A packaging plant stacks cartons on pallets by hand at the end of several lines and can't staff the night shift.
We need a palletizing robot arm, complete with its vacuum gripper, for indoor halls with cardboard dust. It works behind an interlocked fence.

1. Carry 160 kg at the tool flange, gripper included. The gripper supplied lifts cartons of up to 30 kg from above, with tops of 400 x 300 mm or larger.
2. Keep every carton level along its whole path.
3. Reach 2.8 m from the swing axis to the tool axis, at an infeed where carton tops lie 1.2 m above the floor.
4. Between 1.6 and 2.1 m from the swing axis, serve carton tops from 0.55 to 2.8 m above the floor.
5. Swing through at least 290° at 120°/s, with hard end stops. Some cells need less swing, limited mechanically. Turn a carton half a turn either way.
6. Repeat a position within ±1 mm.
7. Take our other tools on an ISO 9409-1-125-6-M10 flange. The gripper must come off as one unit with hand tools.
8. Stand anchored to a concrete floor within 1.55 m square. Complete mass at most 2.2 t.
9. Run from three-phase 400 V, 9 kVA, and 6 bar air through a 10 mm hose. The control cabinet is bought separately; its two cables end in heavy rectangular connectors, size 24 B.
10. The arm must not sink when power fails, and must know its position after a four-week shutdown.
11. We plan 300 robots a year, at a middle price.
12. The maker builds heavy machinery and has a foundry and a machine shop. Its boring head can't pass through a small bore to reach a second one in line.

The designer's answer:

**Where the arm has to go**

1. **Stand.** The shoulder lies 825 mm above the robot's foot, and upper and lower reach depend on what is under that foot. Standing on the floor, the suction face would rise only to about 2.16 m at the pallet, against 2.8 m asked. The limits at 0.55 and 2.8 m leave a stand of about 650 to 1,160 mm; I take 1,100.

2. **Link lengths.** Lower arm and forearm are both 1,300 mm between pivots. The elbow opens to 157°, so reach is 370 + 2 x 1,300 x sin 78.5° + 205 = 3,123 mm. Equal lengths also let one levelling rod casting serve in both places.

**Keeping weight off the elbow**

3. **Forearm drive.** A motor and reducer at the elbow would weigh about 79 kg and add 79 x 9.81 x 1.3 = 1,010 N·m to the shoulder. I put them beside the shoulder instead, turning a 520 mm crank whose drive link pulls the forearm's tail. The link gives back part of the saving. The elbow stays between 32° and 157°, so the link's lever never falls below 520 x sin 23° = 203 mm. At the rated 4,200 N·m the link carries up to 21 kN.

4. **Level cartons.** A powered wrist pitch axis would need another motor, reducer and brake at the arm's end. Two rods and a triangle at the elbow hold the wrist level with no drive. The payload's moment is 160 x 9.81 x 0.205 = 322 N·m. At the worst forearm angle the wrist lever is 113 mm, so the front rod carries 2.8 kN from it.

5. **Materials.** Forearm and wrist housing are aluminium A356. The forearm weighs about 50 kg; in iron it would gain some 80 kg and load the shoulder by another 1,000 N·m. Base, turntable, lower arm and links are ductile iron, which also bears a hit on the stops.

**Carrying the arm at the shoulder**

6. **Balancer.** Arm and payload ask about 6,000 N·m of the shoulder when the lower arm lies forward (estimate), and the drive is rated 4,200. A counterweight giving 4,100 N·m at 0.5 m would weigh 836 kg and break the 2.2 t limit. Two nested compression springs in a tube do it instead. Lying forward, the outer one is closed by 401 mm at 27.5 N/mm and the inner by 297 mm at 18 N/mm, together 16.4 kN. On a lever of 249 mm that is 4,100 N·m. The worst remainder, with the arm 30° to 45° above level, is about 2,500 N·m.

7. **Spring guide.** The inner spring is long and slim, so an acetal guide on the piston keeps it off the outer one.

**Torque, axis by axis**

| Axis | Needs | Drive, rated / peak |
|---|---|---|
| Swing | about 2,600 kg·m² (estimate); 120°/s in 0.7 s at peak torque, about 1.1 s within 9 kVA | 3,100 / 7,800 N·m |
| Shoulder | about 2,500 N·m after the balancer | 4,200 / 10,500 |
| Crank | payload 160 x 9.81 x 1.3 = 2,040; about 2,700 with wrist and forearm | 4,200 / 10,500 |
| Flange | turning the carton | 330 / 980 |

8. **Reducers.** All are cycloidal, and their own bearings carry the links. Ratios are 127 at the swing, its pinion stage included, 141 at shoulder and crank, and 81 at the flange. A 220 mm ball bearing between crank and lower arm lets each steady the other.

9. **Pivots.** Pairs of taper roller bearings, with spacers ground to a measured preload, take out the play that ±1 mm can't afford. They are 40 mm in bore, and 70 mm at the elbow. Lip seals face outward, so new grease pushes old grease and dust out.

**When the swing overruns**

10. **Stop.** A 60 mm dog under the turntable meets a 50 mm pin in the base, 3° past either end. The arm brings ½ x 2,600 x 2.09² = 5.7 kJ. The pin is meant to bend under about 130 kN and be renewed, which protects the castings. A notched ring with 24 threaded holes takes cams for cells that need less swing.

11. **Table.** That hit twists the table by 130 kN x 0.33 m = 43 kN·m, or 13.5 kN sideways at each of four feet. It slows the arm by 43,000 / 2,600 = 16.5 rad/s², which throws the arm's 1,270 kg·m (estimate) sideways with 21 kN, or 5 kN more a foot. Over half the free leg, 19 kN bends the leg's foot by about 8.5 kN·m. The legs are 150 mm square tube with 6 mm walls, where it gives about 75 MPa at a corner, a third of S235's yield. The 4 mm weld there is thinner than the wall and must still be worked out. The 21 kN acts about 2 m up and tips the table sideways by 42 kN·m. At right angles to it act the arm's static 12.5 kN·m and, at full speed, its outward pull of 1,270 x 2.09² = 5.5 kN, another 11 kN·m. Together that makes 48 kN·m. Across the 1.59 m diagonal that is 30 kN a leg, so a foot sees about 26 kN up or 34 kN down. The anchors must be worked out for this together with the 19 kN sideways and the foot's bending.

**Lines through moving joints**

12. **Swing.** The harness rises through the hollow reducer in a lined sleeve. It has 1.1 m free between two clamps, so ±165° twists it by 150° a metre.

13. **Elbow and wrist.** Waves of slack in the lower arm let the elbow stretch. A bracket holds the bundle off the forearm's back, with a second like it left free, and a loop passes the wrist pivot. At the flange, a spiral hose with the valve leads takes one turn either way.

**Making 300 a year**

- Arms, links, base and turntable: sand castings, mostly with 1.5° draft and 4 mm of stock. The volume pays for patterns, and hollow sections come from cores.
- Small forks: the 50 mm ears are honed in line, because the boring head can't pass them. The elbow's ears are cored to 80 mm, so it passes there and bores both to 90 mm in one stroke.
- Pivot pins and elbow shaft: 42CrMo4, turned, hardened and ground.
- Balancer tube: honed after its collars are welded on, since welding distorts the bore.
- Table: S235 tube and plate, welded; the seats for the base are milled afterwards to one plane.
- Bought: motors with brakes and absolute encoders, reducers, bearings, seals, buffers, connectors, vacuum bars and valves.

**Assembly and service**

1. Weld the table, mill its seats and paint it.
2. Build base, swing reducer and turntable as a unit and bolt it on with eight M20 screws and two locating pins.
3. Fit connectors and swing motor.
4. Lower the lower arm and crank between the cheeks, then push in both shoulder drives from outside.
5. Hang the forearm, push the elbow shaft through, and add drive link, wrist, triangle and rods.
6. Close the balancer in a press. Pin it on with the lower arm upright, where its pull is only about 5 kN.
7. Tie the harness and fit the gripper. Its six M10 screws are reached through sleeves in the vacuum bars.
8. Set the encoder zeros with gauge pins through paired holes in the joints, and at the flange with a forked gauge.

**Check against the brief**

- Payload 160 kg: met on static torque, with 2,500 and 2,700 of 4,200 N·m at shoulder and crank. Castings and reducer bearings have yet to be worked out for the moving load. The wrist housing's casting may still hold voids of about 1.5 and 1 cm³; the foundry must prove it on the first piece.
- Cartons of 30 kg: met at rest, missed at full swing. Two bars hold 2 x 490 = 980 N against 294 N, over 360 x 266 mm. At full reach and speed the carton also pulls outward with 30 x 3.12 x 2.09² = 409 N. Braking in 0.7 s adds 30 x 3.12 x 2.09 / 0.7 = 279 N at right angles, together 495 N; at a friction of 0.5 the bars resist only (980 - 294) x 0.5 = 343 N, so it slips. Stronger bars must be sized and tested for this. Until then the cabinet keeps the swing under a carton to 80°/s and takes 1 s to start and to brake it: 182 N outward and 131 N across, together 224 N. A stop button or the gate drops the brakes, which is harder: 72 x 127 = 9,140 N·m slow the swing by at least 9,140 / 2,600 = 3.5 rad/s². That is 328 N across, together 375 N, so the carton can still slip off then, and the fence must hold it. Whether the plant's fence stops 30 kg at 4.4 m/s is a question to the buyer, still open. This gripper can't use the full 160 kg.
- Level path: met by the linkage. Both rods are 1,300 mm long like the arms, and each has equal levers at its two ends, 350 mm at the rear rod and 310 mm at the front.
- Reach 2.8 m: met, 3.04 m at carton tops 1.2 m up, where the lower arm's forward limit decides.
- Heights: met. The suction face goes from 0.49 to 3.26 m at the worst radius.
- Swing: range met, 330°. Speed is to be tested: 120°/s needs 2,540 rpm, and the motor's rated point is about 1,500, so its torque curve must be checked first. Hard stops: drawn, not yet shown to hold. The pin's bending must be calculated for the 5.7 kJ with the motor still driving, then tried at full speed. Less swing, limited mechanically: missed. The ring has the threads, but the cam and the ring's fastening have to be worked out for the same 5.7 kJ.
- Carton turn: met, one full turn each way.
- ±1 mm: to be tested.
- Tool flange: met. Ten M10 threads lie on a 125 mm circle, the standard's six among them. The centring bore is 80 mm wide and 8 mm deep. In a flange of 22 mm the wrist's screw heads would stand 7 mm into it, so the flange is 30 mm thick and sinks them 1 mm below the bore's floor. Their pockets cut the bore's wall at six places and leave about 58% of it to centre a tool.
- Gripper off as a unit: met, after its hose and valve leads are undone.
- Floor space: met, 1,376 mm over the feet. Anchoring: missed until the anchors are worked out for the forces at the table's feet.
- Mass: met on estimate, 1,730 kg. Heavier castings could bring it near 1,940; to be weighed.
- 9 kVA: met with a cap, to be tested. The motors total 20 kW, and the swing alone would take up to 7,800 x 2.09 = 16.3 kW, so the cabinet caps its whole draw at 9 kVA. If 6 kW of that reach the swing (estimate), it gets to 6,000 / 7,800 = 0.77 rad/s in 0.26 s, and the other 4.9 kJ take 0.82 s. The start then lasts 1.1 s instead of 0.7, and longer when other axes move too.
- Air and connectors: met in size, with a 10 mm inlet and two 24 B connectors. Whether the air keeps both ejectors at 0.6 bar of vacuum on porous cardboard must be worked out from their consumption, and tested.
- No sinking: met. The brakes of shoulder and crank each hold 72 x 141 = 10,150 N·m, against 6,000 without the balancer and 2,700.
- Four-week shutdown: met by calculation. The encoders draw 0.2 mA, or 134 mAh, from an AA lithium cell of about 2,400 mAh.
- Dust, and life of the twisting harness: to be tested.
- Price: not costed; parts and castings must be priced for 300 a year before release.
- Crank and links have no guards and rely on the fence. Zeros are set inside it, so I specify the cabinet with an enabling switch and a 250 mm/s limit there; without them nobody may go in with the drives on.

The model below has no stronger bars, anchors or cam yet. Bars and anchors hold up its release, as do the calculations, tests and prices still open above; the cam does so only for cells with less swing.

design.py (build123d, millimetres) builds the pieces and their assembly, and ends with product, the parts list, where each made piece names the folder of its shop programs. Its other words: bodies: what moves as one, the first standing still; joins: how the copies of a body hold; joints: a tree, each at 0 in the pose drawn; loops: pins that close a linkage; couples: gears, screws, belts and cables; springs: their two ends; cables: drawn only; order: each copy with the way it comes from, and how far; show: about six seconds of the product at work; stands: false if it is held, hung or bolted down; mounted: what a wall, door or bench holds; yearly: how many are made in a year; spec: the ratings, loads, sizes and flows of such a product; drives: what moves each axis; tools: tool points with their payload; unit: two parts of one bought reducer or screw; tolerances: datums, sizes and fits that matter, by piece. Part 1 of 5:

FILE: design.py
"""Four-axis palletizing robot, 160 kg, on its table and with its vacuum gripper."""

import math
from collections import defaultdict, namedtuple
from functools import cache

from build123d import *


# The arm points to -x. Its links are drawn in side view: X forward or along the link, Y up, Z along the pivots.

# ---- Axes and pose
TABLE_H = 1100
SHOULDER = (370, 825)  # ahead of the swing axis, above the foot
ARM = 1300  # lower arm, forearm, drive link and both rods
TAIL = 520  # crank and forearm tail
FRONT_LEVER = (205, 232)  # the triangle's front arm and the wrist's lever
REAR_LEVER = (-295, 188)  # the triangle's rear arm and its anchor
WRIST_OFFSET = 205
ANCHOR = (SHOULDER[0], SHOULDER[1] + 250)  # the balancer's pin
ROD_ANCHOR = (SHOULDER[0] + REAR_LEVER[0], SHOULDER[1] + REAR_LEVER[1])
ARM_ANGLE, FOREARM_ANGLE = 5.5, -101.5  # from level

# ---- Foundry and machine shop
DRAFT, STOCK, LEAD = 1.5, 4, 0.8
PITCH = {3: 0.5, 4: 0.7, 5: 0.8, 6: 1, 8: 1.25, 10: 1.5, 12: 1.75, 16: 2, 20: 2.5, 30: 2}
TAP_DRILL = {3: 2.5, 4: 3.3, 5: 4.2, 6: 5, 8: 6.8, 10: 8.5, 12: 10.2, 16: 14, 20: 17.5, 30: 28}
CLEAR = {3: 3.4, 4: 4.5, 5: 5.5, 6: 6.6, 8: 9, 10: 11, 12: 13.5, 16: 17.5, 20: 22}
HEAD = {3: 5.5, 4: 7, 5: 8.5, 6: 10, 8: 13, 10: 16, 12: 18, 16: 24, 20: 30}
COUNTERBORE = {4: 8, 6: 11, 8: 15, 10: 18, 12: 20, 16: 26, 20: 36}
DRILL_POINT = 118
SLIP = 0.04  # play of a pilot
THIN_PRESS, END_FLOAT = 0.01, 0.4  # a thin ball bearing is pressed on one ring only; the other slides, and has this room along the axis
PILOT_PLAY = 0.2  # of a pilot in a large milled bore. Large seats that must be in line are ground or honed in one holding
DOWEL, DOWEL_PLAY = 10, 0.2  # clocks a link on its reducer; the pilot centres it


def ring_of(count, circle, start=0, centre=(0, 0)):
    """Evenly spaced places on a pitch circle."""
    turns = [math.radians(start + 360 * k / count) for k in range(count)]
    return [(centre[0] + circle / 2 * math.cos(t), centre[1] + circle / 2 * math.sin(t)) for t in turns]


def corners(w, h, centre=(0, 0)):
    return [(centre[0] + u * w / 2, centre[1] + v * h / 2) for u, v in ((1, 1), (-1, 1), (-1, -1), (1, -1))]


def oblong(x0, x1, y0, y1, r):
    """The circles of a rectangle with round corners."""
    return [(x1 - r, y1 - r, r), (x0 + r, y1 - r, r), (x0 + r, y0 + r, r), (x1 - r, y0 + r, r)]


def rounded(w, h, r, centre=(0, 0)):
    return oblong(centre[0] - w / 2, centre[0] + w / 2, centre[1] - h / 2, centre[1] + h / 2, r)


def polar(r, angle):
    return Vector(r, 0).rotate(Axis.Z, angle)


def swung(places, angle, centre=(0, 0)):
    """Places turned about the origin, then moved to centre."""
    return [tuple(Vector(*at).rotate(Axis.Z, angle) + Vector(*centre))[:2] for at in places]


CENTRE = [(0, 0)]
ELBOW = Vector(*SHOULDER) + polar(ARM, ARM_ANGLE)
WRIST = ELBOW + polar(ARM, FOREARM_ANGLE)
CRANK_ANGLE = FOREARM_ANGLE + 180
CRANK_PIN = Vector(*SHOULDER) + polar(TAIL, CRANK_ANGLE)

# ---- Small pivots: two taper roller bearings 32008 and two lip seals in an eye, on a headed pin
PIVOT_BEARING = (40, 68, 19)
PIN_D, PIN_PRESS, PIN_HEAD = 50, 0.06, 8
SEAL_ROOM, SEAL_W = 8, 7
EYE_CORE = 56
ROD_EYE, LINK_EYE, WRIST_EYE = 32, 43, 82  # half widths
LEVER_T, ANCHOR_T, LEVER_GAP = 30, 70, 2  # the anchor carries the balancer's 16.5 kN
FORK_GAP = 3
FORK_EAR = 39
TAIL_FACE, WRIST_FACE = LINK_EYE + FORK_GAP + FORK_EAR, WRIST_EYE + FORK_GAP + FORK_EAR  # outer faces of the forks
SMALL_HEAD, LARGE_HEAD = 80, 100
CAP_SCREWS = ring_of(3, 22, 90)
CAP_T, CAP_PILOT, FORK_PILOT, PIN_LEAD = 10, 5, 45, 2  # in a fork the pin runs on through its cap, into the second ear
LEVER_SCREWS = ring_of(6, 64)  # clamp the pin in the aluminium lever of the wrist

# ---- Places across the arm
LINK_FORK_Z = 50  # middle of the crank's eye
LEVER_Z = (90, 120)  # wrist lever
FRONT_ROD_Z = LEVER_Z[1] + LEVER_GAP + ROD_EYE
TRIANGLE_Z = (FRONT_ROD_Z + ROD_EYE + LEVER_GAP, FRONT_ROD_Z + ROD_EYE + LEVER_GAP + LEVER_T)
REAR_ROD_Z = TRIANGLE_Z[1] + LEVER_GAP + ROD_EYE
BALANCER_Z = -270
ANCHOR_Z = (BALANCER_Z + ROD_EYE + LEVER_GAP, BALANCER_Z + ROD_EYE + LEVER_GAP + ANCHOR_T)

# ---- Elbow: taper roller bearings 32014
ELBOW_BEARING = (70, 110, 25)
ELBOW_D, ELBOW_SEAL_ROOM, ELBOW_SEAL_W, ELBOW_CORE = 90, 9, 8, 96
ELBOW_HUB, ELBOW_FORK = 84, 142  # faces of the forearm's hub and of the lower arm's ears
TRIANGLE_HUB = (146, 226)
ELBOW_FLANGE, ELBOW_FLANGE_T = 150, 22
ELBOW_SCREWS = ring_of(8, 122, 22.5)
ELBOW_CAP_SCREWS = ring_of(4, 42, 45)

# ---- Eyes. Bore of the cups' shoulder, ends of the spacer and room behind a cage are the catalogue's Da, da and Ca.
# Seats are P6 in iron and S6 in aluminium, which is warmed to take its cups and grips them to 90 C.
# A nipple feeds grease between the two bearings of each eye; the seals' lips point outward and let the old grease out
Eye = namedtuple("Eye", "bearing seal_room core shoulder spacer cage_room iron_press aluminium_press")
PIVOT_EYE = Eye(PIVOT_BEARING, SEAL_ROOM, EYE_CORE, 61, 46, 4, 0.03, 0.06)
ELBOW_EYE = Eye(ELBOW_BEARING, ELBOW_SEAL_ROOM, ELBOW_CORE, 101, 78, 5, 0.04, 0.08)

# ---- Shoulder drives
CHEEK_IN, CHEEK_OUT, CHEEK_WALL, CHEEK_HUB = 151, 215, 20, 200
OUTPUT_Z, REDUCER_SEAT, FLANGE_SEAT = 105, 185, 216
REDUCER_D, REDUCER_PILOT, CARRIER_D, CARRIER_PILOT = 325, 284, 240, 120
CASE_SCREWS = ring_of(16, 304, 11.25)
OUTPUT_SCREWS = ring_of(12, 172, 15)
OUTPUT_DOWEL = ring_of(1, 172, 90)
OUTPUT_SEAT = OUTPUT_Z + 84
FLANGE_D, FLANGE_FACE, MOTOR_FACE = 364, 245, 265
MOTOR_PILOT = 114.3  # servo flange 180
MOTOR_SCREWS = ring_of(4, 200, 45)
GREASE_HOLES = ring_of(2, 218, 90)
CRANK_Z = (5, 60)
CRANK_BEARING = (220, 270, 24)
CRANK_BEARING_Z = OUTPUT_Z - CRANK_BEARING[2] - END_FLOAT
ARM_RATIO = 141

# ---- Swing drive
BASE_TOP, CARRIER_SEAT, SWING_CARRIER = 294, 288, 330
SKIRT_BOTTOM, SKIRT_TOP, SKIRT_R = 332, 420, 250
SWING_CASE, SWING_PILOT, SWING_SEAT = 440, 390, 362
SWING_CASE_SCREWS = ring_of(18, 415, 0)
SWING_OUTPUT_SCREWS = ring_of(16, 230, 11.25)
SWING_DOWEL, SWING_DRAIN = ring_of(1, 230, 90), ring_of(1, 230, 67.5)  # the drain lies between two posts of the carrier
MODULE, PINION_TEETH, GEAR_TEETH, GEAR_Z = 3, 28, 100, (432, 462)
SWING_RATIO, BACKLASH = 35.6, 0.15
GEAR_BEARING = (110, 140, 16)
GEAR_CENTRES = MODULE * (PINION_TEETH + GEAR_TEETH) / 2
SWING_MOTOR = (-0.6 * GEAR_CENTRES, -0.8 * GEAR_CENTRES)
SWING_MOTOR_FACE, FLOOR = 512, (470, 490)
SLEEVE_D, SLEEVE_BORE, SLEEVE_FLANGE, SLEEVE_SEAL = 90, 80, 120, 115
SWING_MOTOR_RING = (125, 3)
SWING_GREASE = [(-140, 60), (-80, 125)]

# ---- Swing stop: a dog under the turntable's ear meets a sleeved pin in the base, 3 degrees past either end of the range.
# Hit at full speed and reach, the pin bends 35 degrees under 130 kN, takes the 5.7 kJ and is renewed; dog, screws and both castings, which are ductile, bear that force.
DOG_ANGLE, DOG_R, DOG_T, DOG_EAR, DOG_TIP = -120, 324, 60, 446, 288
DOG_WIDTH, DOG_NOSE, DOG_FOOT, DOG_SEAT = 190, 60, 34, 32
DOG_SCREWS = corners(150, 30)
STOP_R, STOP_ANGLE, STOP_SOCKET, STOP_TOP = 330, 30, 110, 334
STOP_AT = tuple(polar(STOP_R, STOP_ANGLE))[:2]
STOP_BUFFER = (80, 40)

# ---- Buffers: their size, and where their pads lie. A block gives 18 mm and a flat pad 8, well short of their screws
BUFFER, BUFFER_PAD_T = (60, 90, 45), 20
LEDGE, CRANK_POST, ARM_BUFFER_PAD = (478, 616), (186, 563), (995, -121)
STRETCH_PAD = (815, 92)  # its buffer meets the drive link's eye when the elbow is stretched past its range
CRANK_MID = sum(CRANK_Z) / 2
BACK_STOP = (102, 895)  # meets the lower arm's back past its range

# ---- Mastering: gauge pins go through these pairs of holes when the arm points away from the connectors, the lower arm is upright and the forearm level
GAUGE_PIN, SWING_MIDDLE = 10, -90
SWING_GAUGE = (236, 147)  # radius and angle in the turntable's skirt. The pin passes the stop ring with room, and finds its hole in the base itself
BASE_GAUGE = tuple(polar(SWING_GAUGE[0], 180 - SWING_GAUGE[1] + SWING_MIDDLE))[:2]
SHOULDER_GAUGE, ELBOW_GAUGE = (195, -55), (-40, 84)  # in the lower arm, from the shoulder and from the elbow
FLANGE_GAUGE = 6  # a forked gauge joins two holes in the rims of wrist flange and tool flange

# ---- Harness: clamps in the base and over the cable sleeve, ties through the walls, and earth screws
DRUM_BOSS, DRUM_BOSS_TOP, COLLAR_SCREWS = 160, FLOOR[1] + 16, ring_of(3, 127, 60)
COLLAR_FLANGE, CLAMP_D, CLAMP_Z = (140, 6), 100, (12, 30)  # the flange lifts past the swing motor's corner
LANE_R, SIGNAL_D, SIGNAL_SPREAD, CONDUIT_D = 28, 7, 8, 26
POWER_LANES = {"swing": (-130, 14), "near": (-60, 16), "far": (70, 14), "earth": (0, 5)}  # angle in the sleeve, and diameter
SIGNAL_LANES = {"swing": -168, "near": -96, "far": 104}
ARM_LANES = {"power": (0, 4, 9), "encoder": (0, -5, 7), "valves": (15, -8, 8), "air": (17, 5, 10)}  # place, and diameter
TIE_SPAN, TIE_HOLE, TIE_LIFT = 48, 10, 25
TIE_HOLE_SPAN = TIE_SPAN + 2.5  # a band's edges lie against the round holes
ARM_TIE, FOREARM_TIE, FOREARM_TIE_ANGLE = (390, 87.8), (140, 48), 120
BUNDLE_TIES = [(36, 294, 28), (342, 309, -8)]  # on the free run along the forearm: place and slope
NOSE_TIE, WRIST_TIE = (1215, 63), (198, 85)
WRIST_CLIP, GRIPPER_CLIP, CLIP_EYE = (54, -64), (-92, 58), (19, 11)  # the screws of two P-clips, and where a clip's eye lies from its screw
BULKHEAD_EARTH, FOOT_EARTH, TABLE_EARTH, DRUM_EARTH, ARM_EARTH = (78, 186), (0, 325), (0, 450), (125, -50), (580, 91)

# ---- Wrist drive
WRIST_FLOOR, WRIST_PILOT = -116, 146
WRIST_CASE, WRIST_CASE_CIRCLE, WRIST_REAR_PILOT, WRIST_CARRIER = 183, 166, 130, 112
WRIST_CASE_SCREWS = ring_of(12, WRIST_CASE_CIRCLE, 15)
WRIST_MOTOR_FACE, WRIST_CASE_SEAT, WRIST_OUTPUT, TOOL_FACE = -82, -128, -172, -202
WRIST_MOTOR_SCREWS = ring_of(4, 115, 45)
WRIST_OUTPUT_SCREWS, WRIST_DOWEL = ring_of(6, 88, 15), ring_of(1, 88, 45)
FLANGE_DOWEL, FLANGE_DOWEL_AT = (8, 11), ring_of(1, WRIST_CASE_CIRCLE)  # clocks the wrist flange, and its gauge hole, on the housing: diameter, and depth there
WRIST_RATIO = 81

# ---- Servo motors and cycloidal reducers, as sold. Sockets: (kind, angle, offset, height)
Servo = namedtuple("Servo", "square pilot screws screw length shaft shaft_length key rotor bearing sockets")
ARM_SERVO = Servo(180, MOTOR_PILOT, MOTOR_SCREWS, 12, 275, 35, 32, ("B", 25), 100, (40, 80, 18), [("Power", -90, 0, 250), ("Brake", 0, -27, 250), ("Signal", 0, 27, 250)])
SWING_SERVO = ARM_SERVO._replace(length=320, shaft_length=78, key=("A", 63), sockets=[("Power", -45, 0, 200), ("Brake", -45, -27, 250), ("Signal", -45, 27, 250)])
WRIST_SERVO = Servo(100, 95, WRIST_MOTOR_SCREWS, 8, 185, 19, 30, ("A", 18), 48, (25, 47, 12), [("Wrist power", 180, 0, 52), ("Signal", 180, 0, 96)])
# The motors are ordered with short shafts, tapped in their ends. At peak torque the keys bear 60 MPa at the shoulder and 25 MPa at the swing
KEYS = {35: (10, 8, 3.4), 19: (6, 6, 2.9)}  # DIN 6885 by shaft: width, height, depth in the hub
KEY_PRESS = 0.02  # of a key h9 in a seat P9
SHAFT_SHOULDER = 6
PLUGS = {"Power": (24, 32, 46), "Wrist power": (18, 24, 38), "Signal": (14, 20, 38), "Brake": (12, 18, 38)}  # thread, outside, height: none fits another's socket
Reducer = namedtuple("Reducer", "carrier pilot flange nose flange_z end race screws screw posts post crank_circle crank sun hollow cord")
ARM_REDUCER = Reducer(CARRIER_D, REDUCER_PILOT, REDUCER_D, 12, (REDUCER_SEAT - OUTPUT_Z, FLANGE_SEAT - OUTPUT_Z), 121, 20, CASE_SCREWS, 12, OUTPUT_SCREWS, 30, 84, 26, 23, 26, 3)
SWING_REDUCER = Reducer(SWING_CARRIER, SWING_PILOT, SWING_CASE, 36, (50, SWING_SEAT - CARRIER_SEAT), 126, 18, SWING_CASE_SCREWS, 12, ring_of(6, 240, 30), 56, 230, 36, 144, 96, 3)
WRIST_REDUCER = Reducer(WRIST_CARRIER, WRIST_REAR_PILOT, WRIST_CASE, 6, (24, WRIST_CASE_SEAT - WRIST_OUTPUT), 50, 8, WRIST_CASE_SCREWS, 8, ring_of(3, 72, 60), 20, 52, 14, 13, 14, 2)

# ---- Tapped pads on the arms: (X, height)
BRACKET_PADS = [(-165, 208), (590, 154)]
BOX_PAD, SLOT_PAD = (1100, 78), (172, 208)
PAD_SPAN = 44


# ---- Outlines and drafted bodies

def belt(circles, inset=0.0):
    """The outline of a belt laid anticlockwise round circles (x, y, r); a negative r is a hollow bend."""
    rounds = [(Vector(x, y), r - inset) for x, y, r in circles]
    if len(rounds) == 1:
        return Face(Wire([Edge.make_circle(rounds[0][1], Plane(rounds[0][0]))]))
    runs = []
    for (a, ra), (b, rb) in zip(rounds, rounds[1:] + rounds[:1]):
        along, lean = (b - a).normalized(), (ra - rb) / (b - a).length
        out = along * lean + Vector(along.Y, -along.X) * math.sqrt(1 - lean * lean)
        runs.append((a + out * ra, b + out * rb))
    edges = []
    for (start, end), (onward, _) in zip(runs, runs[1:] + runs[:1]):
        edges += [Edge.make_line(start, end), Edge.make_tangent_arc(end, end - start, onward)]
    return Face(Wire(edges))


def slab(circles, z0, z1, parting=0.0, edge=0.0, inset=0.0, draft=DRAFT):
    """A belt's outline from z0 to z1, drafted away from the parting, its outer edges rounded."""
    middle, halves = min(max(parting, z0), z1), []
    for z in (z0, z1):
        if z != middle:
            with BuildPart() as half:
                extrude(belt(circles, inset), abs(z - middle), dir=(0, 0, 1), taper=draft)
                if edge:
                    fillet(half.edges().group_by(Axis.Z)[-1], edge)
            halves.append(Pos(0, 0, middle) * (half.part if z > middle else half.part.mirror(Plane.XY)).solid())
    return fused(*halves) if halves[1:] else halves[0]


def boss(at, r, z0, z1, parting=0.0, edge=0.0):
    return slab([(*at, r)], z0, z1, parting, edge)


def plane_of(way, level, at=(0, 0)):
    """The plane square to an axis ("+Z", "-Y", ...) that looks that way; at holds the two other coordinates in their order."""
    axis = "XYZ".index(way[1])
    origin, normal = list(at), [0, 0, 0]
    origin.insert(axis, level)
    normal[axis] = 1 if way[0] == "+" else -1
    return Plane(tuple(origin), x_dir=(0, 1, 0) if axis == 0 else (1, 0, 0), z_dir=tuple(normal))


def seats(way, level, places):
    return [plane_of(way, level, at).location for at in places]


def turned(profile):
    """A solid of revolution about Z from corners (diameter, z)."""
    points = [Vector(d / 2, 0, z) for d, z in profile]
    return Solid.revolve(Face(Wire.make_polygon([p for p, q in zip(points, points[1:] + points[:1]) if p != q])), 360, Axis.Z)


def prism(circles, way, start, end):
    """A belt's outline without draft, square to an axis; the circles hold the two other coordinates in their order."""
    plane = plane_of(("-" if way == "Y" else "+") + way, start)
    return Solid.extrude(plane * belt(circles), plane.z_dir * ((start - end) if way == "Y" else (end - start)))


# ---- Machined features. Each cuts the piece that is being built, and is listed in CUTS for its process plan.

Cut = namedtuple("Cut", "kind way level places d depth more")
CUTS = []


def machine(cut, tool):
    CUTS.append(cut)
    add([seat * tool for seat in seats(cut.way, cut.level, cut.places)], mode=Mode.SUBTRACT)


def point_of(d):
    return d / 2 / math.tan(math.radians(DRILL_POINT / 2))


def face_round(way, level, places, d, stock=STOCK, hollow=0):
    """Faces a round boss down to level; hollow is the diameter that is open already."""
    machine(Cut("face", way, level, places, d, stock, dict(hollow=hollow)), turned([(0, 0), (d, 0), (d, stock + 1), (0, stock + 1)]))


def face_pad(way, level, places, size, stock=STOCK, angle=0):
    """Faces an oblong pad that stands free down to level."""
    machine(Cut("pad", way, level, places, size, stock, dict(angle=angle)), Rot(0, 0, angle) * Solid.make_box(*size, stock + 1, Plane((-size[0] / 2, -size[1] / 2, 0))))


def bore(way, level, places, d, depth, cored=0, fit=True, sized=None, ground=False):
    """A flat-bottomed bore; one that fits has a lead-in. sized: how deep the boring head goes from this side."""
    lead = LEAD if fit else 0
    tool = turned([(0, 0), (d + 2 * lead, 0), (d, -lead), (d, -depth), (0, -depth)])
    machine(Cut("bore", way, level, places, d, depth, dict(cored=cored, fit=fit, sized=depth if sized is None else sized, ground=ground)), tool)


def fork(at, z0, z1, ear, d, boss_d, cored=0):
    """Both outer faces of a fork and the bores of its ears, which are sized together. Cored ears pass the boring head's holder, and are bored in one stroke."""
    for way, level, sized in (("-Z", z0, 0), ("+Z", z1, z1 - z0)):
        face_round(way, level, [at], boss_d + 8, hollow=cored)
        bore(way, level, [at], d, ear + 1, cored, sized=sized if cored else None, ground=not cored)  # small ears are honed in line, not line-bored


def lever(at, way, face, boss_d, thickness=LEVER_T, cored=0):
    """The seat of a pin that stands out of a lever toward way, with a spot face for its head."""
    face_round(way, face, [at], boss_d + 8, hollow=cored)
    bore(way, face, [at], PIN_D, thickness + STOCK + 1, cored)
    back_face(way, face - (thickness if way == "+Z" else -thickness), [at], SMALL_HEAD + 3, PIN_D)


def back_face(way, level, places, d, hole, stock=STOCK):
    """A spot face on the far side of a lug, cut through its hole."""
    machine(Cut("back", way, level, places, d, stock, dict(hole=hole)), turned([(0, 0), (d, 0), (d, -stock - 1), (0, -stock - 1)]))


def drill(way, level, places, d, depth, through=True, reamed=False):
    bottom = depth + (1 if through else 0.6 * reamed)
    tool = turned([(0, 0), (d, 0), (d, -bottom), (0, -bottom - (0 if through else point_of(d)))])
    if reamed and not through:
        tool = turned([(0, 0), (d, 0), (d, -depth), (d - 0.2, -depth), (d - 0.2, -bottom), (0, -bottom - point_of(d - 0.2))])
    machine(Cut("ream" if reamed else "drill", way, level, places, d, depth, dict(through=through, bottom=bottom)), tool)


def tap(way, level, places, d, depth, through=False):
    core, bottom = TAP_DRILL[d], depth + (1 if through else 3 * PITCH[d])
    floor = [(d, -bottom), (0, -bottom)] if through else [(d, -depth), (core, -depth), (core, -bottom), (0, -bottom - point_of(core))]
    machine(Cut("tap", way, level, places, d, depth, dict(through=through, bottom=bottom)), turned([(0, 0), (d, 0), *floor]))


def ring_groove(way, level, at, inner, cord):
    """The groove of an O-ring in a face: it squeezes the cord by a quarter."""
    middle, width, depth = inner + cord, cord + 1, round(0.76 * cord, 1)
    machine(Cut("ring", way, level, [at], middle, depth, dict(width=width)), turned([(middle - width, 1), (middle + width, 1), (middle + width, -depth), (middle - width, -depth)]))


def rebate(way, level, d, spigot, depth):
    """Faces a flange down to level round its spigot."""
    machine(Cut("rebate", way, level, CENTRE, d, depth, dict(spigot=spigot)), turned([(spigot, 0), (d, 0), (d, depth), (spigot, depth)]))


def flats(across, z0, z1, d):
    """Two flats on a round flange, square to X."""
    CUTS.append(Cut("flats", "+Z", z1, CENTRE, d, z1 - z0, dict(across=across)))
    add([Pos(x, -d / 2, z0 - 1) * Solid.make_box(d, d, z1 - z0 + 2) for x in (across / 2, -across / 2 - d)], mode=Mode.SUBTRACT)


def groove(root, d, z0, z1):
    CUTS.append(Cut("groove", "", z0, [], root, z1 - z0, dict(outer=d)))
    add(turned([(root, z0), (d + 1, z0), (d + 1, z1), (root, z1)]), mode=Mode.SUBTRACT)


def countersunk(way, level, places, screw, depth):
    """A clearance hole for an ISO 10642 head."""
    top, d = 2.24 * screw + 0.4, CLEAR[screw]
    machine(Cut("drill", way, level, places, d, depth, dict(through=True, bottom=depth + 1, countersink=top)),
            turned([(0, 0), (top, 0), (d, (d - top) / 2), (d, -depth - 1), (0, -depth - 1)]))


def counterbored(way, level, places, screw, sunk, depth):
    bore(way, level, places, COUNTERBORE[screw], sunk, fit=False)
    drill(way, level, places, CLEAR[screw], depth)


def turn(profile):
    """A turned body from corners (diameter, z) or (diameter, z, chamfer), up the outside and down the inside."""
    points = []
    for before, (d, z, *cut), after in zip(profile[-1:] + profile, profile, profile[1:] + profile):
        here = Vector(d / 2, z)
        points += [here + (Vector(p[0] / 2, p[1]) - here).normalized() * cut[0] for p in (before, after)] if cut else [here]
    CUTS.append(Cut("turn", "", 0, [(2 * p.X, p.Y) for p in points], 0, 0, {}))
    revolve(Plane.XZ * Face(Wire.make_polygon(points)), Axis.Z)


def eye(at, z0, z1, boss_d, kind=PIVOT_EYE, aluminium=False, ground=False):
    """Both faces of an eye, in each the seat of a bearing and its seal, and the shoulder between the cups."""
    (_, cup, width), press = kind.bearing, kind.aluminium_press if aluminium else kind.iron_press
    depth = kind.seal_room + width
    for way, level, floor in (("+Z", z1, z1 - depth), ("-Z", z0, z0 + depth)):
        face_round(way, level, [at], boss_d + 8, hollow=kind.core)
        bore(way, level, [at], cup - press, depth, kind.core, ground=ground)
        bore(way, floor, [at], kind.shoulder, (z1 - z0) / 2 - depth + 1, kind.core, fit=False)


def grease_holes(way, level, places, depth, thread=12):
    drill(way, level, places, TAP_DRILL[6], depth)
    tap(way, level, places, 6, thread)


def grease_way(nipple):
    """From a nipple on an eye's rim to the room between its bearings."""
    way, level, at, depth = nipple
    grease_holes(way, level, [at], depth, 8)


def eye_core(at, z0, z1, d=EYE_CORE, parting=0.0):
    """The round core of an eye, with a tapered print beyond each face."""
    a, b = z0 - STOCK, z1 + STOCK
    return Pos(*at) * turned([(0, a - 25), (d - 4, a - 25), (d, a), (d, b), (d - 4, b + 25), (0, b + 25)])


def cast(skin, cores):
    """The raw casting, with its machining stock."""
    add(skin)
    add(cores, mode=Mode.SUBTRACT)


def fused(*solids):
    return solids[0].fuse(*solids[1:]).solid()


# ---- Base: a hollow iron block with fork pockets and a connector housing, Z up from the table

FOOT, FOOT_T, FOOT_RELIEF, FOOT_SEAT = 730, 46, 5, 38
FOOT_BOLTS = corners(650, 500) + corners(500, 650)
FOOT_DOWELS = [(-325, 180), (325, -180)]
BASE_BODY, BASE_SHOULDER, BASE_WALL, BASE_NECK, BASE_DECK = oblong(-278, 278, -286, 286, 56), 236, 14, 200, 250
HOUSING_HALF, HOUSING_FACE = 208, -430
CONNECTOR_PLATE, CONNECTOR_PLATE_Z = (420, 224, 4), 120
CONNECTOR_SCREWS = [(x, z) for x in (-192, -64, 64, 192) for z in (21, 217)]
BATTERY_PAD, BATTERY_AT, BATTERY_WINDOW = -212, (-364, 114), (68, 78)
BATTERY_SPAN = (84, 94)
BATTERY_SCREWS = corners(*BATTERY_SPAN, BATTERY_AT)
FORK_POCKET, POCKET_WALL, POCKET_FLOOR = oblong(-262, -106, 120, 216, 12), oblong(-300, -94, 108, 240, 20), 114
RING_CIRCLE, RING_DOWEL = 366, (16, 20)  # the dowels' diameter, and their depth in the base; their holes are reamed with the ring screwed on
RING_SCREWS, RING_DOWELS = ring_of(8, RING_CIRCLE, 22.5), ring_of(8, RING_CIRCLE)[0:4:3]  # the dowels let the ring go on one way only
BASE_BORE = SLEEVE_D + 6
FOOT_PADS, FOOT_PAD = corners(574, 574), 150
HOUSING_BACK, HOUSING_WALL, HOUSING_HUMP, HUMP_TOP = -200, 16, oblong(-180, 200, -385, -275, 30), 276
HUMP_BOSS = (-8, -378, 22)
HOUSING_WINDOW = oblong(-176, 176, 36, 202, 14)
# Ribs and a bulkhead lead the neck's load past the roof into the walls; the bulkhead also carries the harness clamp
BASE_RIB, BASE_RIB_T, BASE_RIBS = [(172, 212, 6), (345, 52, 6), (345, 262, 6), (172, 262, 6)], 14, (-12, 12, 66, 90, 114, 144, 168, 192)
BULKHEAD, BULKHEAD_Y, BULKHEAD_HOLE = oblong(-110, 110, 30, 240, 20), (-200, -184), (0, 119)
NECK_BLEND, STOP_BOSS, DRAIN_BOSS = 12, (61, 106), (204, 266)
STOP_SEAT, STOP_CORE = BASE_SHOULDER + 1, 40
# The pillar is thickest outward, where the pin prises its socket open, and hollow under the socket
STOP_CHEEK, STOP_HOLLOW = (312, STOP_AT[1], 46), 42
STOP_PILLAR = [STOP_CHEEK, (*STOP_AT, STOP_BOSS[0]), (244, 248, 16), (258, 50, 16)]
STOP_LOCK, STOP_LOCK_THREAD = STOP_SEAT - STOP_SOCKET / 2, 30


@cache
def base_casting():
    low, (y, z), (wide, high) = FOOT_RELIEF, BATTERY_AT, BATTERY_WINDOW
    roof, ceiling = BASE_SHOULDER - 16, BASE_SHOULDER - BASE_WALL - 2
    foot = slab(rounded(FOOT, FOOT, 30), low, FOOT_T, low, edge=4)
    pads = [slab(rounded(FOOT_PAD, FOOT_PAD, 28, at), -STOCK, low, low) for at in FOOT_PADS]
    body = slab(BASE_BODY, low, BASE_SHOULDER, low, edge=8)
    housing = prism(oblong(-HOUSING_HALF, HOUSING_HALF, HOUSING_FACE - STOCK, HOUSING_BACK, 8), "Z", low, BASE_SHOULDER - 3)
    hump = fused(slab(HOUSING_HUMP, roof, HUMP_TOP, roof, edge=8), slab([HUMP_BOSS], roof, HUMP_TOP + 3, roof, edge=4))
    neck = boss((0, 0), BASE_NECK + 2, roof, BASE_TOP + STOCK, roof)
    blend = turned([(0, roof), (2 * (BASE_NECK + NECK_BLEND + 2), roof), (2 * (BASE_NECK + NECK_BLEND + 2), BASE_SHOULDER - 1), (2 * BASE_NECK, BASE_SHOULDER + NECK_BLEND + 1), (0, BASE_SHOULDER + NECK_BLEND + 1)])
    stop_pillar = slab(STOP_PILLAR, FOOT_T - 6, BASE_SHOULDER - 2, FOOT_T - 6)
    stop_boss = boss(STOP_AT, STOP_BOSS[0] - 4, STOP_BOSS[1], STOP_SEAT + STOCK, STOP_BOSS[1])
    drain_boss = prism([(SWING_DRAIN[0][0], DRAIN_BOSS[1], 15), (SWING_DRAIN[0][0], roof + 20, 16)], "Y", BASE_NECK - 16, DRAIN_BOSS[0])
    battery_pad = prism(rounded(COVER[0], COVER[1], 6, BATTERY_AT), "X", BATTERY_PAD, 8 - HOUSING_HALF)

    body_room = slab(BASE_BODY, -40, ceiling, low, edge=8, inset=BASE_WALL)
    neck_room = boss((0, 0), BASE_NECK - 20, roof - 20, BASE_DECK, roof - 20, edge=8)
    housing_room = slab(oblong(HOUSING_WALL - HOUSING_HALF, HOUSING_HALF - HOUSING_WALL, HOUSING_FACE + 18, HOUSING_BACK, 12), -39, ceiling - 4, low)
    hump_room = slab(HOUSING_HUMP, roof - 20, HUMP_TOP - HOUSING_WALL, roof - 20, inset=HOUSING_WALL)
    cable_way = prism([(0, 0, BASE_BORE / 2)], "Z", roof - 20, BASE_TOP + 30)
    connector_window = prism(HOUSING_WINDOW, "Y", HOUSING_FACE - 40, HOUSING_FACE + 30)
    battery_window = prism(rounded(wide, high, 4, (y, z)), "X", BATTERY_PAD - 28, BATTERY_PAD + 32)
    pocket_walls = [prism(POCKET_WALL, "X", *sorted((side * (POCKET_FLOOR - 12), side * 300))) for side in (1, -1)]
    ribs = [Rot(0, 0, angle) * prism(BASE_RIB, "Y", -BASE_RIB_T / 2, BASE_RIB_T / 2) for angle in BASE_RIBS]
    bulkhead = prism(BULKHEAD, "Y", *BULKHEAD_Y).cut(prism([(*BULKHEAD_HOLE, CLAMP_D / 2 + 5)], "Y", BULKHEAD_Y[0] - 1, BULKHEAD_Y[1] + 1))
    pillar_room = boss(STOP_AT, STOP_HOLLOW, -38, STOP_BOSS[1] - 2, low, edge=8)
    room = fused(body_room, pillar_room, neck_room, housing_room, hump_room, cable_way, connector_window, battery_window).cut(*pocket_walls, *ribs, bulkhead, stop_boss).solid()
    fork_pockets = [prism(FORK_POCKET, "X", *sorted((side * POCKET_FLOOR, side * 310))) for side in (1, -1)]
    socket = prism([(*STOP_AT, STOP_CORE / 2)], "Z", STOP_SEAT - STOP_SOCKET - 8, STOP_SEAT + 30)
    return fused(foot, body, housing, hump, neck, blend, stop_pillar, stop_boss, drain_boss, battery_pad, *pads), [room, *fork_pockets, socket]


def make_base():
    with BuildPart() as base:
        cast(*base_casting())
        face_pad("-Z", 0, FOOT_PADS, (FOOT_PAD + 4, FOOT_PAD + 4))
        bore("-Z", BASE_DECK, SWING_OUTPUT_SCREWS, COUNTERBORE[16], 2, fit=False)
        face_round("+Z", BASE_TOP, CENTRE, 2 * BASE_NECK + 8, hollow=BASE_BORE)
        bore("+Z", BASE_TOP, CENTRE, SWING_CARRIER + PILOT_PLAY, BASE_TOP - CARRIER_SEAT, BASE_BORE)
        bore("+Z", CARRIER_SEAT, CENTRE, SLEEVE_FLANGE, 6, BASE_BORE)
        drill("+Z", CARRIER_SEAT, SWING_OUTPUT_SCREWS, CLEAR[16], CARRIER_SEAT - BASE_DECK)
        tap("+Z", BASE_TOP, swung(RING_SCREWS, STOP_ANGLE), 10, 20)
        drill("+Z", BASE_TOP, swung(RING_DOWELS, STOP_ANGLE), *RING_DOWEL, through=False, reamed=True)
        drill("+Z", BASE_SHOULDER, [BASE_GAUGE], GAUGE_PIN, 20, reamed=True)
        counterbored("+Z", FOOT_T, FOOT_BOLTS, 20, FOOT_T - FOOT_SEAT, FOOT_T)
        drill("+Z", FOOT_T, FOOT_DOWELS, 20, FOOT_T, reamed=True)
        face_pad("-Y", HOUSING_FACE, [(0, CONNECTOR_PLATE_Z)], (2 * HOUSING_HALF + 4, BASE_SHOULDER))
        tap("-Y", HOUSING_FACE, CONNECTOR_SCREWS, 6, 12)
        tap("-X", BATTERY_PAD, BATTERY_SCREWS, 4, 10)
        drill("+Z", CARRIER_SEAT, SWING_DOWEL, DOWEL, DOWEL, through=False, reamed=True)
        (drain_x, drain_y), (outlet, level) = SWING_DRAIN[0], DRAIN_BOSS
        drill("+Z", CARRIER_SEAT, SWING_DRAIN, TAP_DRILL[10], CARRIER_SEAT - level + 3, through=False)
        drill("+Y", outlet, [(drain_x, level)], TAP_DRILL[10], outlet - drain_y + 3, through=False)
        tap("+Y", outlet, [(drain_x, level)], 10, 15)
        face_round("+Z", STOP_SEAT, [STOP_AT], 2 * STOP_BOSS[0] + 4)
        bore("+Z", STOP_SEAT, [STOP_AT], PIN_D + PILOT_PLAY, STOP_SOCKET, STOP_CORE)
        cheek, lock = STOP_CHEEK[0] + STOP_CHEEK[2], STOP_AT[0] + PIN_D / 2 + STOP_LOCK_THREAD
        drill("+X", cheek, [(STOP_AT[1], STOP_LOCK)], COUNTERBORE[10], cheek - lock, through=False)
        tap("+X", lock, [(STOP_AT[1], STOP_LOCK)], 10, STOP_LOCK_THREAD + 1, through=True)
        tap("-Y", BULKHEAD_Y[0], swung(COLLAR_SCREWS, 0, BULKHEAD_HOLE) + [BULKHEAD_EARTH], 6, BULKHEAD_Y[1] - BULKHEAD_Y[0], through=True)
        tap("+Z", FOOT_T, [FOOT_EARTH], 6, 14)
    return base.part


# ---- Turntable: a gear drum with two cheeks that lean forward. X forward, Y up from the table

COLUMN = [(70, 366, 30), (215, 366, 30), (324, 410, 30), (*SHOULDER, CHEEK_HUB - 4), (70, 780, 30)]
COLUMN_CORNER = Plane((357, 401, 160), x_dir=(0.495, 0.869, 0), z_dir=(-0.869, 0.495, -1.15))
GRID_AT, GRID_D, GRID_BAR = (424, 520), 150, 9
CHEEK_SLOT = oblong(219, 262, 456, 552, 10)
GEAR_ROOM = SWING_PILOT / 2 - STOCK
GRID_PITCH, VENT_PITCH, VENT = 50, 98, (266, 330, 84)
CHEEK_GAP, BACK_GAP = oblong(-20, 620, LEDGE[1] - 12, 1060, 10), oblong(0, 120, 430, 780, 10)
BALANCER_LUG, LUG_ROOT = [(*ANCHOR, 48), (290, 995, 22), (450, 995, 22)], [(305, 1000, 30), (435, 1000, 30)]
ROD_LUG, LUG_BOSS = [(*ROD_ANCHOR, 48), (75, 790, 20), (250, 900, 60)], 88
MOTOR_PAD, PINION_ROOM, ANCHOR_CORE = 188, 106, 38
# A flange inside each cheek's rear edge, a heel of R 90 behind it and a web at its root spread the arm's pull over the drum
CHEEK_RIB, CHEEK_RIB_X = [(440, 96, 10), (484, 96, 10), (660, -45, -200), (784, 161, 6), (784, 198, 6), (440, 198, 6)], (48, 76)  # height, across
CHEEK_HEEL, CHEEK_HEEL_Z = [(-90, 420, 6), (60, 420, 6), (60, 590, 6), (-40, 584, -90), (-50, 486, 6)], (146, 206)
# A beam behind the ledge and a rib behind each upright bar of the grid carry the shoulder's buffer
LEDGE_BEAM, LEDGE_RIB = [(410, 598, 6), (450, 598, 6), (428, 630, 6), (392, 630, 6)], [(350, 418, 6), (448, 601, 6), (412, 603, 6), (350, 490, 20)]
CHEEK_WEB = [(70, 160, 10), (130, 130, 10), (162, 168, -24), (170, 200, 6), (70, 200, 6)]  # forward, across


def both_sides(solid):
    return [solid, solid.mirror(Plane.XY)]


def at_dog(places):
    """Places along the rim and outward from the middle of the dog's seat, as X and Z."""
    return swung([(DOG_R + out, along_rim) for along_rim, out in places], DOG_ANGLE)


def column(inset, edge):
    """The cheeks' outline from side to side, its front corners bevelled."""
    block = slab(COLUMN, inset - CHEEK_OUT, CHEEK_OUT - inset, edge=edge, inset=inset * 0.8)
    block = block.split(COLUMN_CORNER.offset(inset * 0.8)).solid()
    return block.mirror(Plane.XY).split(COLUMN_CORNER.offset(inset * 0.8)).solid()


def cheeks():
    """The hollow column, with the grid and the vents in its front and a cable slot in each side."""
    inside = fused(column(CHEEK_WALL, 6), prism(CHEEK_GAP, "Z", 0.5 - CHEEK_IN, CHEEK_IN - 0.5), prism(BACK_GAP, "Z", CHEEK_WALL - CHEEK_OUT + 1, CHEEK_OUT - CHEEK_WALL - 1))
    front = Plane((*GRID_AT, 0), x_dir=(0, 0, 1), z_dir=(0.869, -0.495, 0)).offset(-40)
    bars = [front * Pos(*shift, 40) * Solid.make_box(*size, 100, Plane((-size[0] / 2, -size[1] / 2, -50)))
            for k in (-GRID_PITCH / 2, GRID_PITCH / 2) for shift, size in (((k, 0), (GRID_BAR, 200)), ((0, k), (200, GRID_BAR)))]
    panes = Solid.make_cylinder(GRID_D / 2, 70, front).cut(*bars).solids()
    vents = [prism(oblong(*VENT[:2], z - VENT[2] / 2, z + VENT[2] / 2, 8), "Y", SKIRT_BOTTOM - 2, SKIRT_TOP + 10) for z in (-VENT_PITCH, 0, VENT_PITCH)]
    return column(0, 8).cut(inside, *panes, *vents, prism(CHEEK_SLOT, "Z", -CHEEK_OUT - 15, CHEEK_OUT + 15))


@cache
def turntable_casting():
    (mx, mz), (post_x, post_top), print_z = SWING_MOTOR, CRANK_POST, CHEEK_OUT + 25
    drum = fused(prism([(0, 0, SKIRT_R)], "Y", SKIRT_BOTTOM - STOCK, SKIRT_TOP), prism([(0, 0, GEAR_ROOM + 16)], "Y", SKIRT_TOP - 10, FLOOR[1]),
                 prism([(0, 0, DRUM_BOSS / 2)], "Y", FLOOR[0], DRUM_BOSS_TOP + STOCK))
    hubs = both_sides(boss(SHOULDER, CHEEK_HUB + 1, CHEEK_IN, CHEEK_OUT + STOCK, CHEEK_IN))
    ledge = prism(oblong(LEDGE[0] - 34, LEDGE[0] + 34, LEDGE[1] - 22, LEDGE[1], 5), "Z", -CHEEK_IN - 2, CHEEK_IN + 2)
    post = prism(rounded(BUFFER[0] + 4, BUFFER[1] + 4, 10, (post_x, CRANK_MID)), "Y", SKIRT_TOP - 5, post_top)
    post = post.cut(prism(oblong(post_x - 17, post_x + 17, FLOOR[1] + 2, post_top - 20, 8), "Z", -CHEEK_IN, CHEEK_IN)).solid()
    balancer_lug = slab(BALANCER_LUG, ANCHOR_Z[0] + 3, ANCHOR_Z[1] + 3, ANCHOR_Z[1] + 3, edge=4).cut(prism([(*SHOULDER, FLANGE_D / 2 + 8)], "Z", -250, 2 - CHEEK_OUT)).solid()
    lug_root = slab(LUG_ROOT, 7 - CHEEK_OUT, -CHEEK_IN - 3, 7 - CHEEK_OUT, edge=6)
    balancer_boss = boss(ANCHOR, LUG_BOSS / 2, ANCHOR_Z[0] - STOCK, ANCHOR_Z[1] + STOCK, ANCHOR_Z[1] + STOCK)
    rod_lug = slab(ROD_LUG, TRIANGLE_Z[0] + 3, CHEEK_OUT - 1, TRIANGLE_Z[0] + 3, edge=4)
    rod_boss = boss(ROD_ANCHOR, LUG_BOSS / 2, TRIANGLE_Z[0] - STOCK, TRIANGLE_Z[1] + STOCK, TRIANGLE_Z[0] - STOCK)
    stop_boss = prism([(*BACK_STOP, 40), (BACK_STOP[0] + 82, BACK_STOP[1] - 28, 34)], "Z", CHEEK_IN, CHEEK_OUT - 3)
    motor_pad = prism(rounded(MOTOR_PAD, MOTOR_PAD, 14, SWING_MOTOR), "Y", SWING_MOTOR_FACE - 30, SWING_MOTOR_FACE + STOCK)
    pinion_well = prism([(mx, mz, PINION_ROOM / 2 + 23)], "Y", SKIRT_TOP - 12, SWING_MOTOR_FACE - 20)
    dog_ear = prism([(*at, 10) for at in at_dog(corners(DOG_WIDTH - 16, 160, (0, -58)))[::-1]], "Y", DOG_EAR - STOCK, SWING_MOTOR_FACE - 26)
    ear_root = prism([(*at, 10) for at in at_dog(corners(DOG_WIDTH - 20, 36, (0, -124)))[::-1]], "Y", SKIRT_TOP - 5, DOG_EAR)
    stiffeners = both_sides(prism(CHEEK_RIB, "X", *CHEEK_RIB_X)) + both_sides(prism(CHEEK_WEB, "Y", SKIRT_TOP - 5, FLOOR[1] - 2)) + both_sides(prism(CHEEK_HEEL, "Z", *CHEEK_HEEL_Z))
    stiffeners += [prism(LEDGE_BEAM, "Z", 10 - CHEEK_OUT + CHEEK_WALL, CHEEK_OUT - CHEEK_WALL - 10), *both_sides(prism(LEDGE_RIB, "Z", (GRID_PITCH - GRID_BAR) / 2, (GRID_PITCH + GRID_BAR) / 2))]
    body = cheeks().fuse(drum, *hubs, ledge, post, balancer_lug, lug_root, balancer_boss, rod_lug, rod_boss, stop_boss, motor_pad, pinion_well, dog_ear, ear_root, *stiffeners).solid()
    body = body.cut(boss(ANCHOR, ANCHOR_CORE / 2 + 2, ANCHOR_Z[0] - STOCK - 1, ANCHOR_Z[1] + STOCK + 1, ANCHOR_Z[0] - STOCK - 1)).solid()

    gear_chamber = fused(prism([(0, 0, SWING_CASE / 2 - 2)], "Y", SKIRT_BOTTOM - 32, SWING_SEAT - STOCK), prism([(0, 0, GEAR_ROOM)], "Y", SKIRT_BOTTOM + 8, FLOOR[0]),
                         prism([(0, 0, SLEEVE_D / 2 + 6)], "Y", FLOOR[0] - 10, FLOOR[1] + 30), prism([(mx, mz, PINION_ROOM / 2)], "Y", GEAR_Z[0] - 8, SWING_MOTOR_FACE + 10))
    reducer_way = prism([(*SHOULDER, REDUCER_PILOT / 2 - STOCK)], "Z", -print_z, print_z)
    flange_recesses = both_sides(prism([(*SHOULDER, REDUCER_D / 2 - 2)], "Z", REDUCER_SEAT + STOCK, print_z))
    return body, [gear_chamber, reducer_way, *flange_recesses]

def make_turntable():
    with BuildPart() as turntable:
        cast(*turntable_casting())
        face_round("-Y", SKIRT_BOTTOM, CENTRE, 2 * SKIRT_R + 6, hollow=SWING_CASE - 4)
        bore("-Y", SKIRT_BOTTOM, CENTRE, SWING_CASE + 4, SWING_SEAT - SKIRT_BOTTOM - STOCK, SWING_CASE - 4, fit=False)
        face_round("-Y", SWING_SEAT, CENTRE, SWING_CASE + 4, hollow=2 * GEAR_ROOM)
        bore("-Y", SWING_SEAT, CENTRE, SWING_PILOT, 54, 2 * GEAR_ROOM, ground=True)
        bore("-Y", FLOOR[0], CENTRE, GEAR_BEARING[1] + SLIP / 2, GEAR_BEARING[2] + END_FLOAT, SLEEVE_D + 12, ground=True)
        bore("-Y", FLOOR[0] + GEAR_BEARING[2], CENTRE, GEAR_BEARING[1] - 8, 2, SLEEVE_D + 12, fit=False)
        bore("-Y", FLOOR[0] + GEAR_BEARING[2] + 2, CENTRE, SLEEVE_SEAL, 12, SLEEVE_D + 12)
        tap("-Y", SWING_SEAT, SWING_CASE_SCREWS, 12, 30)
        face_pad("-Y", DOG_EAR, at_dog(CENTRE), (DOG_WIDTH + 8, DOG_T + 8), angle=DOG_ANGLE + 90)
        tap("-Y", DOG_EAR, at_dog(DOG_SCREWS), 16, 26)
        drill("-Y", DOG_EAR, at_dog(CENTRE), 20, 20, through=False, reamed=True)
        drill("-Y", SKIRT_BOTTOM, [tuple(polar(*SWING_GAUGE))[:2]], GAUGE_PIN, SKIRT_TOP - SKIRT_BOTTOM, reamed=True)
        drill("-Z", ANCHOR_Z[0] + 3, swung([SHOULDER_GAUGE], 90, SHOULDER), GAUGE_PIN, -CHEEK_IN - ANCHOR_Z[0] - 3, reamed=True)
        tap("+Y", FLOOR[1], [DRUM_EARTH], 6, 12)
        face_pad("+Y", SWING_MOTOR_FACE, [SWING_MOTOR], (MOTOR_PAD + 4, MOTOR_PAD + 4))
        bore("+Y", SWING_MOTOR_FACE, [SWING_MOTOR], MOTOR_PILOT, 8, PINION_ROOM)
        tap("+Y", SWING_MOTOR_FACE, [(SWING_MOTOR[0] + x, SWING_MOTOR[1] + z) for x, z in MOTOR_SCREWS], 12, 22)
        ring_groove("+Y", SWING_MOTOR_FACE, SWING_MOTOR, *SWING_MOTOR_RING)
        face_round("+Y", DRUM_BOSS_TOP, CENTRE, DRUM_BOSS + 4, SWING_MOTOR_FACE - DRUM_BOSS_TOP, hollow=SLEEVE_D + 12)
        tap("+Y", DRUM_BOSS_TOP, COLLAR_SCREWS, 6, 11)
        bore("+Z", CHEEK_OUT - 1, [BACK_STOP], PIN_D, CHEEK_OUT - CHEEK_IN)
        tap("+Y", FLOOR[1], SWING_GREASE, 6, FLOOR[1] - FLOOR[0], through=True)
        for (x, top), z in ((LEDGE, 0), (CRANK_POST, CRANK_MID)):
            tap("+Y", top, pad_holes(x, z), 8, 22, through=True)
        for way, side in (("+Z", 1), ("-Z", -1)):
            face_round(way, side * CHEEK_OUT, [SHOULDER], FLANGE_D + 8, hollow=REDUCER_D - 4)
            bore(way, side * CHEEK_OUT, [SHOULDER], REDUCER_D + 2, CHEEK_OUT - REDUCER_SEAT - STOCK, REDUCER_D - 4, fit=False)
            face_round(way, side * REDUCER_SEAT, [SHOULDER], REDUCER_D + 2, hollow=REDUCER_PILOT - 2 * STOCK)
            bore(way, side * REDUCER_SEAT, [SHOULDER], REDUCER_PILOT, REDUCER_SEAT - CHEEK_IN + 1, REDUCER_PILOT - 2 * STOCK, ground=True)
            tap(way, side * REDUCER_SEAT, [(SHOULDER[0] + x, SHOULDER[1] + y) for x, y in CASE_SCREWS], 12, REDUCER_SEAT - CHEEK_IN, through=True)
        lever(ANCHOR, "-Z", ANCHOR_Z[0], LUG_BOSS, ANCHOR_T, ANCHOR_CORE)
        lever(ROD_ANCHOR, "+Z", TRIANGLE_Z[1], LUG_BOSS)
    return turntable.part


# ---- Forearm: a hollow box in aluminium, with a row of slots along its back

FOREARM_HALF, FOREARM_WALL, FOREARM_EDGE = 80, 11, 16
FOREARM_OUTLINE = [(-TAIL, -6, 70), (-255, -342, -300), (-20, 0, 92), (240, -222, -200), (ARM, -18, 72), (1266, 3071, -3000), (20, -685, 900)]
FOREARM_SLOTS = [((-378, 122), (-280, 164)), ((-112, 205), (122, 208)), ((300, 186), (500, 154)), ((635, 134), (825, 104)), ((935, 90), (1060, 77))]
FOREARM_CABLE_SLOT = ((225, -24), (105, -50))
SLOT_W = 62
TAIL_GAP = [(-440, 190, 14), (-640, 190, 14), (-640, -130, 14), (-385, -130, 14)]
ELBOW_BOSS, FORK_BOSS, WRIST_BOSS = 152, 110, 94
FOREARM_NIPPLES = [("-Y", -92, (-20, 0), 50), ("-Y", -90, (ARM, 0), 60)]  # way, level, place and depth
# Solid metal inside the box, round its three pivots
FOREARM_WEBS = [[(0, 0, 72), (-62, -110, 20), (48, -110, 20)], [(-424, 190, 14), (-640, 190, 14), (-640, -130, 14), (-369, -130, 14)],
                [(ARM, 0, 52), (ARM - 20, -120, 20), (ARM + 100, -120, 20), (ARM + 100, 120, 20), (ARM - 10, 120, 20)]]


def slot_core(a, b, width, inside=25, outside=40):
    """A window from a to b in a wall that lies to the right of that line, with its print."""
    span = Vector(*b) - Vector(*a)
    wall = Plane((Vector(*a) + Vector(*b)) / 2, x_dir=span, z_dir=(-span.Y, span.X, 0))
    reach = max(span.length - width, 0) / 2
    shape = [(-reach, 0, width / 2), (reach, 0, width / 2)] if reach > 1 else [(0, 0, width / 2)]
    return Solid.extrude(wall.offset(-inside) * belt(shape), wall.z_dir * (inside + outside))


def pad(x, top, length=56, half=36, root=32):
    """A pad on an arm's back, or below it, with its stock."""
    low, high = sorted((top + math.copysign(STOCK, top), top - math.copysign(root, top)))
    return slab(oblong(x - length / 2, x + length / 2, low, high, 4), -half, half)


@cache
def forearm_casting():
    skin = fused(
        slab(FOREARM_OUTLINE, -FOREARM_HALF, FOREARM_HALF, edge=FOREARM_EDGE),
        boss((0, 0), ELBOW_BOSS / 2, -ELBOW_HUB - STOCK, ELBOW_HUB + STOCK),
        boss((-TAIL, 0), FORK_BOSS / 2, -TAIL_FACE - STOCK, TAIL_FACE + STOCK),
        boss((ARM, 0), WRIST_BOSS / 2, -WRIST_EYE - STOCK, WRIST_EYE + STOCK),
        *[pad(*p, root=28) for p in (*BRACKET_PADS, BOX_PAD, SLOT_PAD)])
    inner = FOREARM_HALF - FOREARM_WALL
    room = slab(FOREARM_OUTLINE, -inner, inner, edge=8, inset=FOREARM_WALL).cut(*[prism(web, "Z", -FOREARM_HALF - 10, FOREARM_HALF + 10) for web in FOREARM_WEBS]).solid()
    room = fused(room, *[slot_core(a, b, SLOT_W) for a, b in FOREARM_SLOTS], slot_core(*FOREARM_CABLE_SLOT, 70, inside=32))
    gap = LINK_EYE + FORK_GAP
    return skin, [room, slab(TAIL_GAP, -gap, gap, edge=6), eye_core((0, 0), -ELBOW_HUB, ELBOW_HUB, ELBOW_CORE), eye_core((ARM, 0), -WRIST_EYE, WRIST_EYE)]


def pad_holes(x, z=0):
    return [(x, z - PAD_SPAN / 2), (x, z + PAD_SPAN / 2)]


def tie_holes(x, across=0):
    return [(x, across - TIE_HOLE_SPAN / 2), (x, across + TIE_HOLE_SPAN / 2)]


def make_forearm():
    with BuildPart() as forearm:
        cast(*forearm_casting())
        eye((0, 0), -ELBOW_HUB, ELBOW_HUB, ELBOW_BOSS, ELBOW_EYE, aluminium=True, ground=True)
        eye((ARM, 0), -WRIST_EYE, WRIST_EYE, WRIST_BOSS, aluminium=True, ground=True)
        for nipple in FOREARM_NIPPLES:
            grease_way(nipple)
        drill("+Z", FOREARM_HALF, ring_of(2, TIE_HOLE_SPAN, FOREARM_TIE_ANGLE + 90, FOREARM_TIE), TIE_HOLE, FOREARM_WALL)
        fork((-TAIL, 0), -TAIL_FACE, TAIL_FACE, FORK_EAR, PIN_D, FORK_BOSS)
        drill("-Z", -FOREARM_HALF, swung([ELBOW_GAUGE], 90), GAUGE_PIN, FOREARM_WALL, reamed=True)
        drill("+Y", NOSE_TIE[1] + 1, tie_holes(NOSE_TIE[0]), TIE_HOLE, FOREARM_WALL + 3)
        face_pad("+Y", SLOT_PAD[1], [(SLOT_PAD[0], 0)], (60, 76))
        for x, top in (*BRACKET_PADS, BOX_PAD):
            face_pad("+Y", top, [(x, 0)], (60, 76))
            tap("+Y", top, pad_holes(x), 6, 30, through=True)
    return forearm.part


# ---- Lower arm: a hollow iron beam, forked at both ends

# X, half width, underside, back
LOWER_ARM_ROWS = [(200, 139, -150, 96), (300, 128, -126, 91), (400, 102, -109, 87), (500, 92, -104, 86), (600, 90, -102, 86), (700, 90, -103, 86), (800, 94, -107, 86),
                  (900, 106, -114, 87), (1000, 122, -119, 94), (1100, 136, -116, 104), (1200, 144, -111, 109), (1300, 146, -110, 110), (1410, 146, -110, 110)]
LOWER_ARM_WALL, ROOT_HALF, ROOT_R, ROOT_RECESS, ROOT_FLOOR = 10, 146, 168, 296, 113
ROOT_OUTLINE = [(0, 0, ROOT_R), (262, -158, 18), (280, -60, 18), (262, 83, 18)]
CRANK_GAP_Z = (-73, 66)
CRANK_GAP = [(-180, -180, 20), (-30, -180, 20), (0, -85, -45), (130, -110, 20), (300, 40, 20), (325, 200, 20), (-180, 200, 20)]
ELBOW_GAP = [(1062, -160, 14), (1440, -160, 14), (1440, 160, 14), (930, 160, 14)]
ELBOW_GAP_HALF = 88
TAIL_ROOM = oblong(872, 1010, 50, 150, 10)  # lets the forearm's tail follow the buffer down
ARM_WINDOWS, ARM_WINDOW_D = (478, 682, 886), 92
LIFTING_HOLE = (232, 76)
EAR_R, EAR_BOSS, ROOT_CORES = 107, 164, (100, 288, 256)


def beam(rows, corner, inset=0):
    """A loft through box sections with round corners, drafted to both sides."""
    sections = []
    for x, half, low, high in rows:
        half, low, high = half - inset, low + inset, high - inset
        lean = half * math.tan(math.radians(DRAFT))
        face = Face(Wire.make_polygon([(x, low, 0), (x, low + lean, half), (x, high - lean, half), (x, high, 0), (x, high - lean, -half), (x, low + lean, -half)]))
        sections.append(face.fillet_2d(corner, [v for v in face.vertices() if abs(v.Z) > 1]).outer_wire())
    return Solid.make_loft(sections)
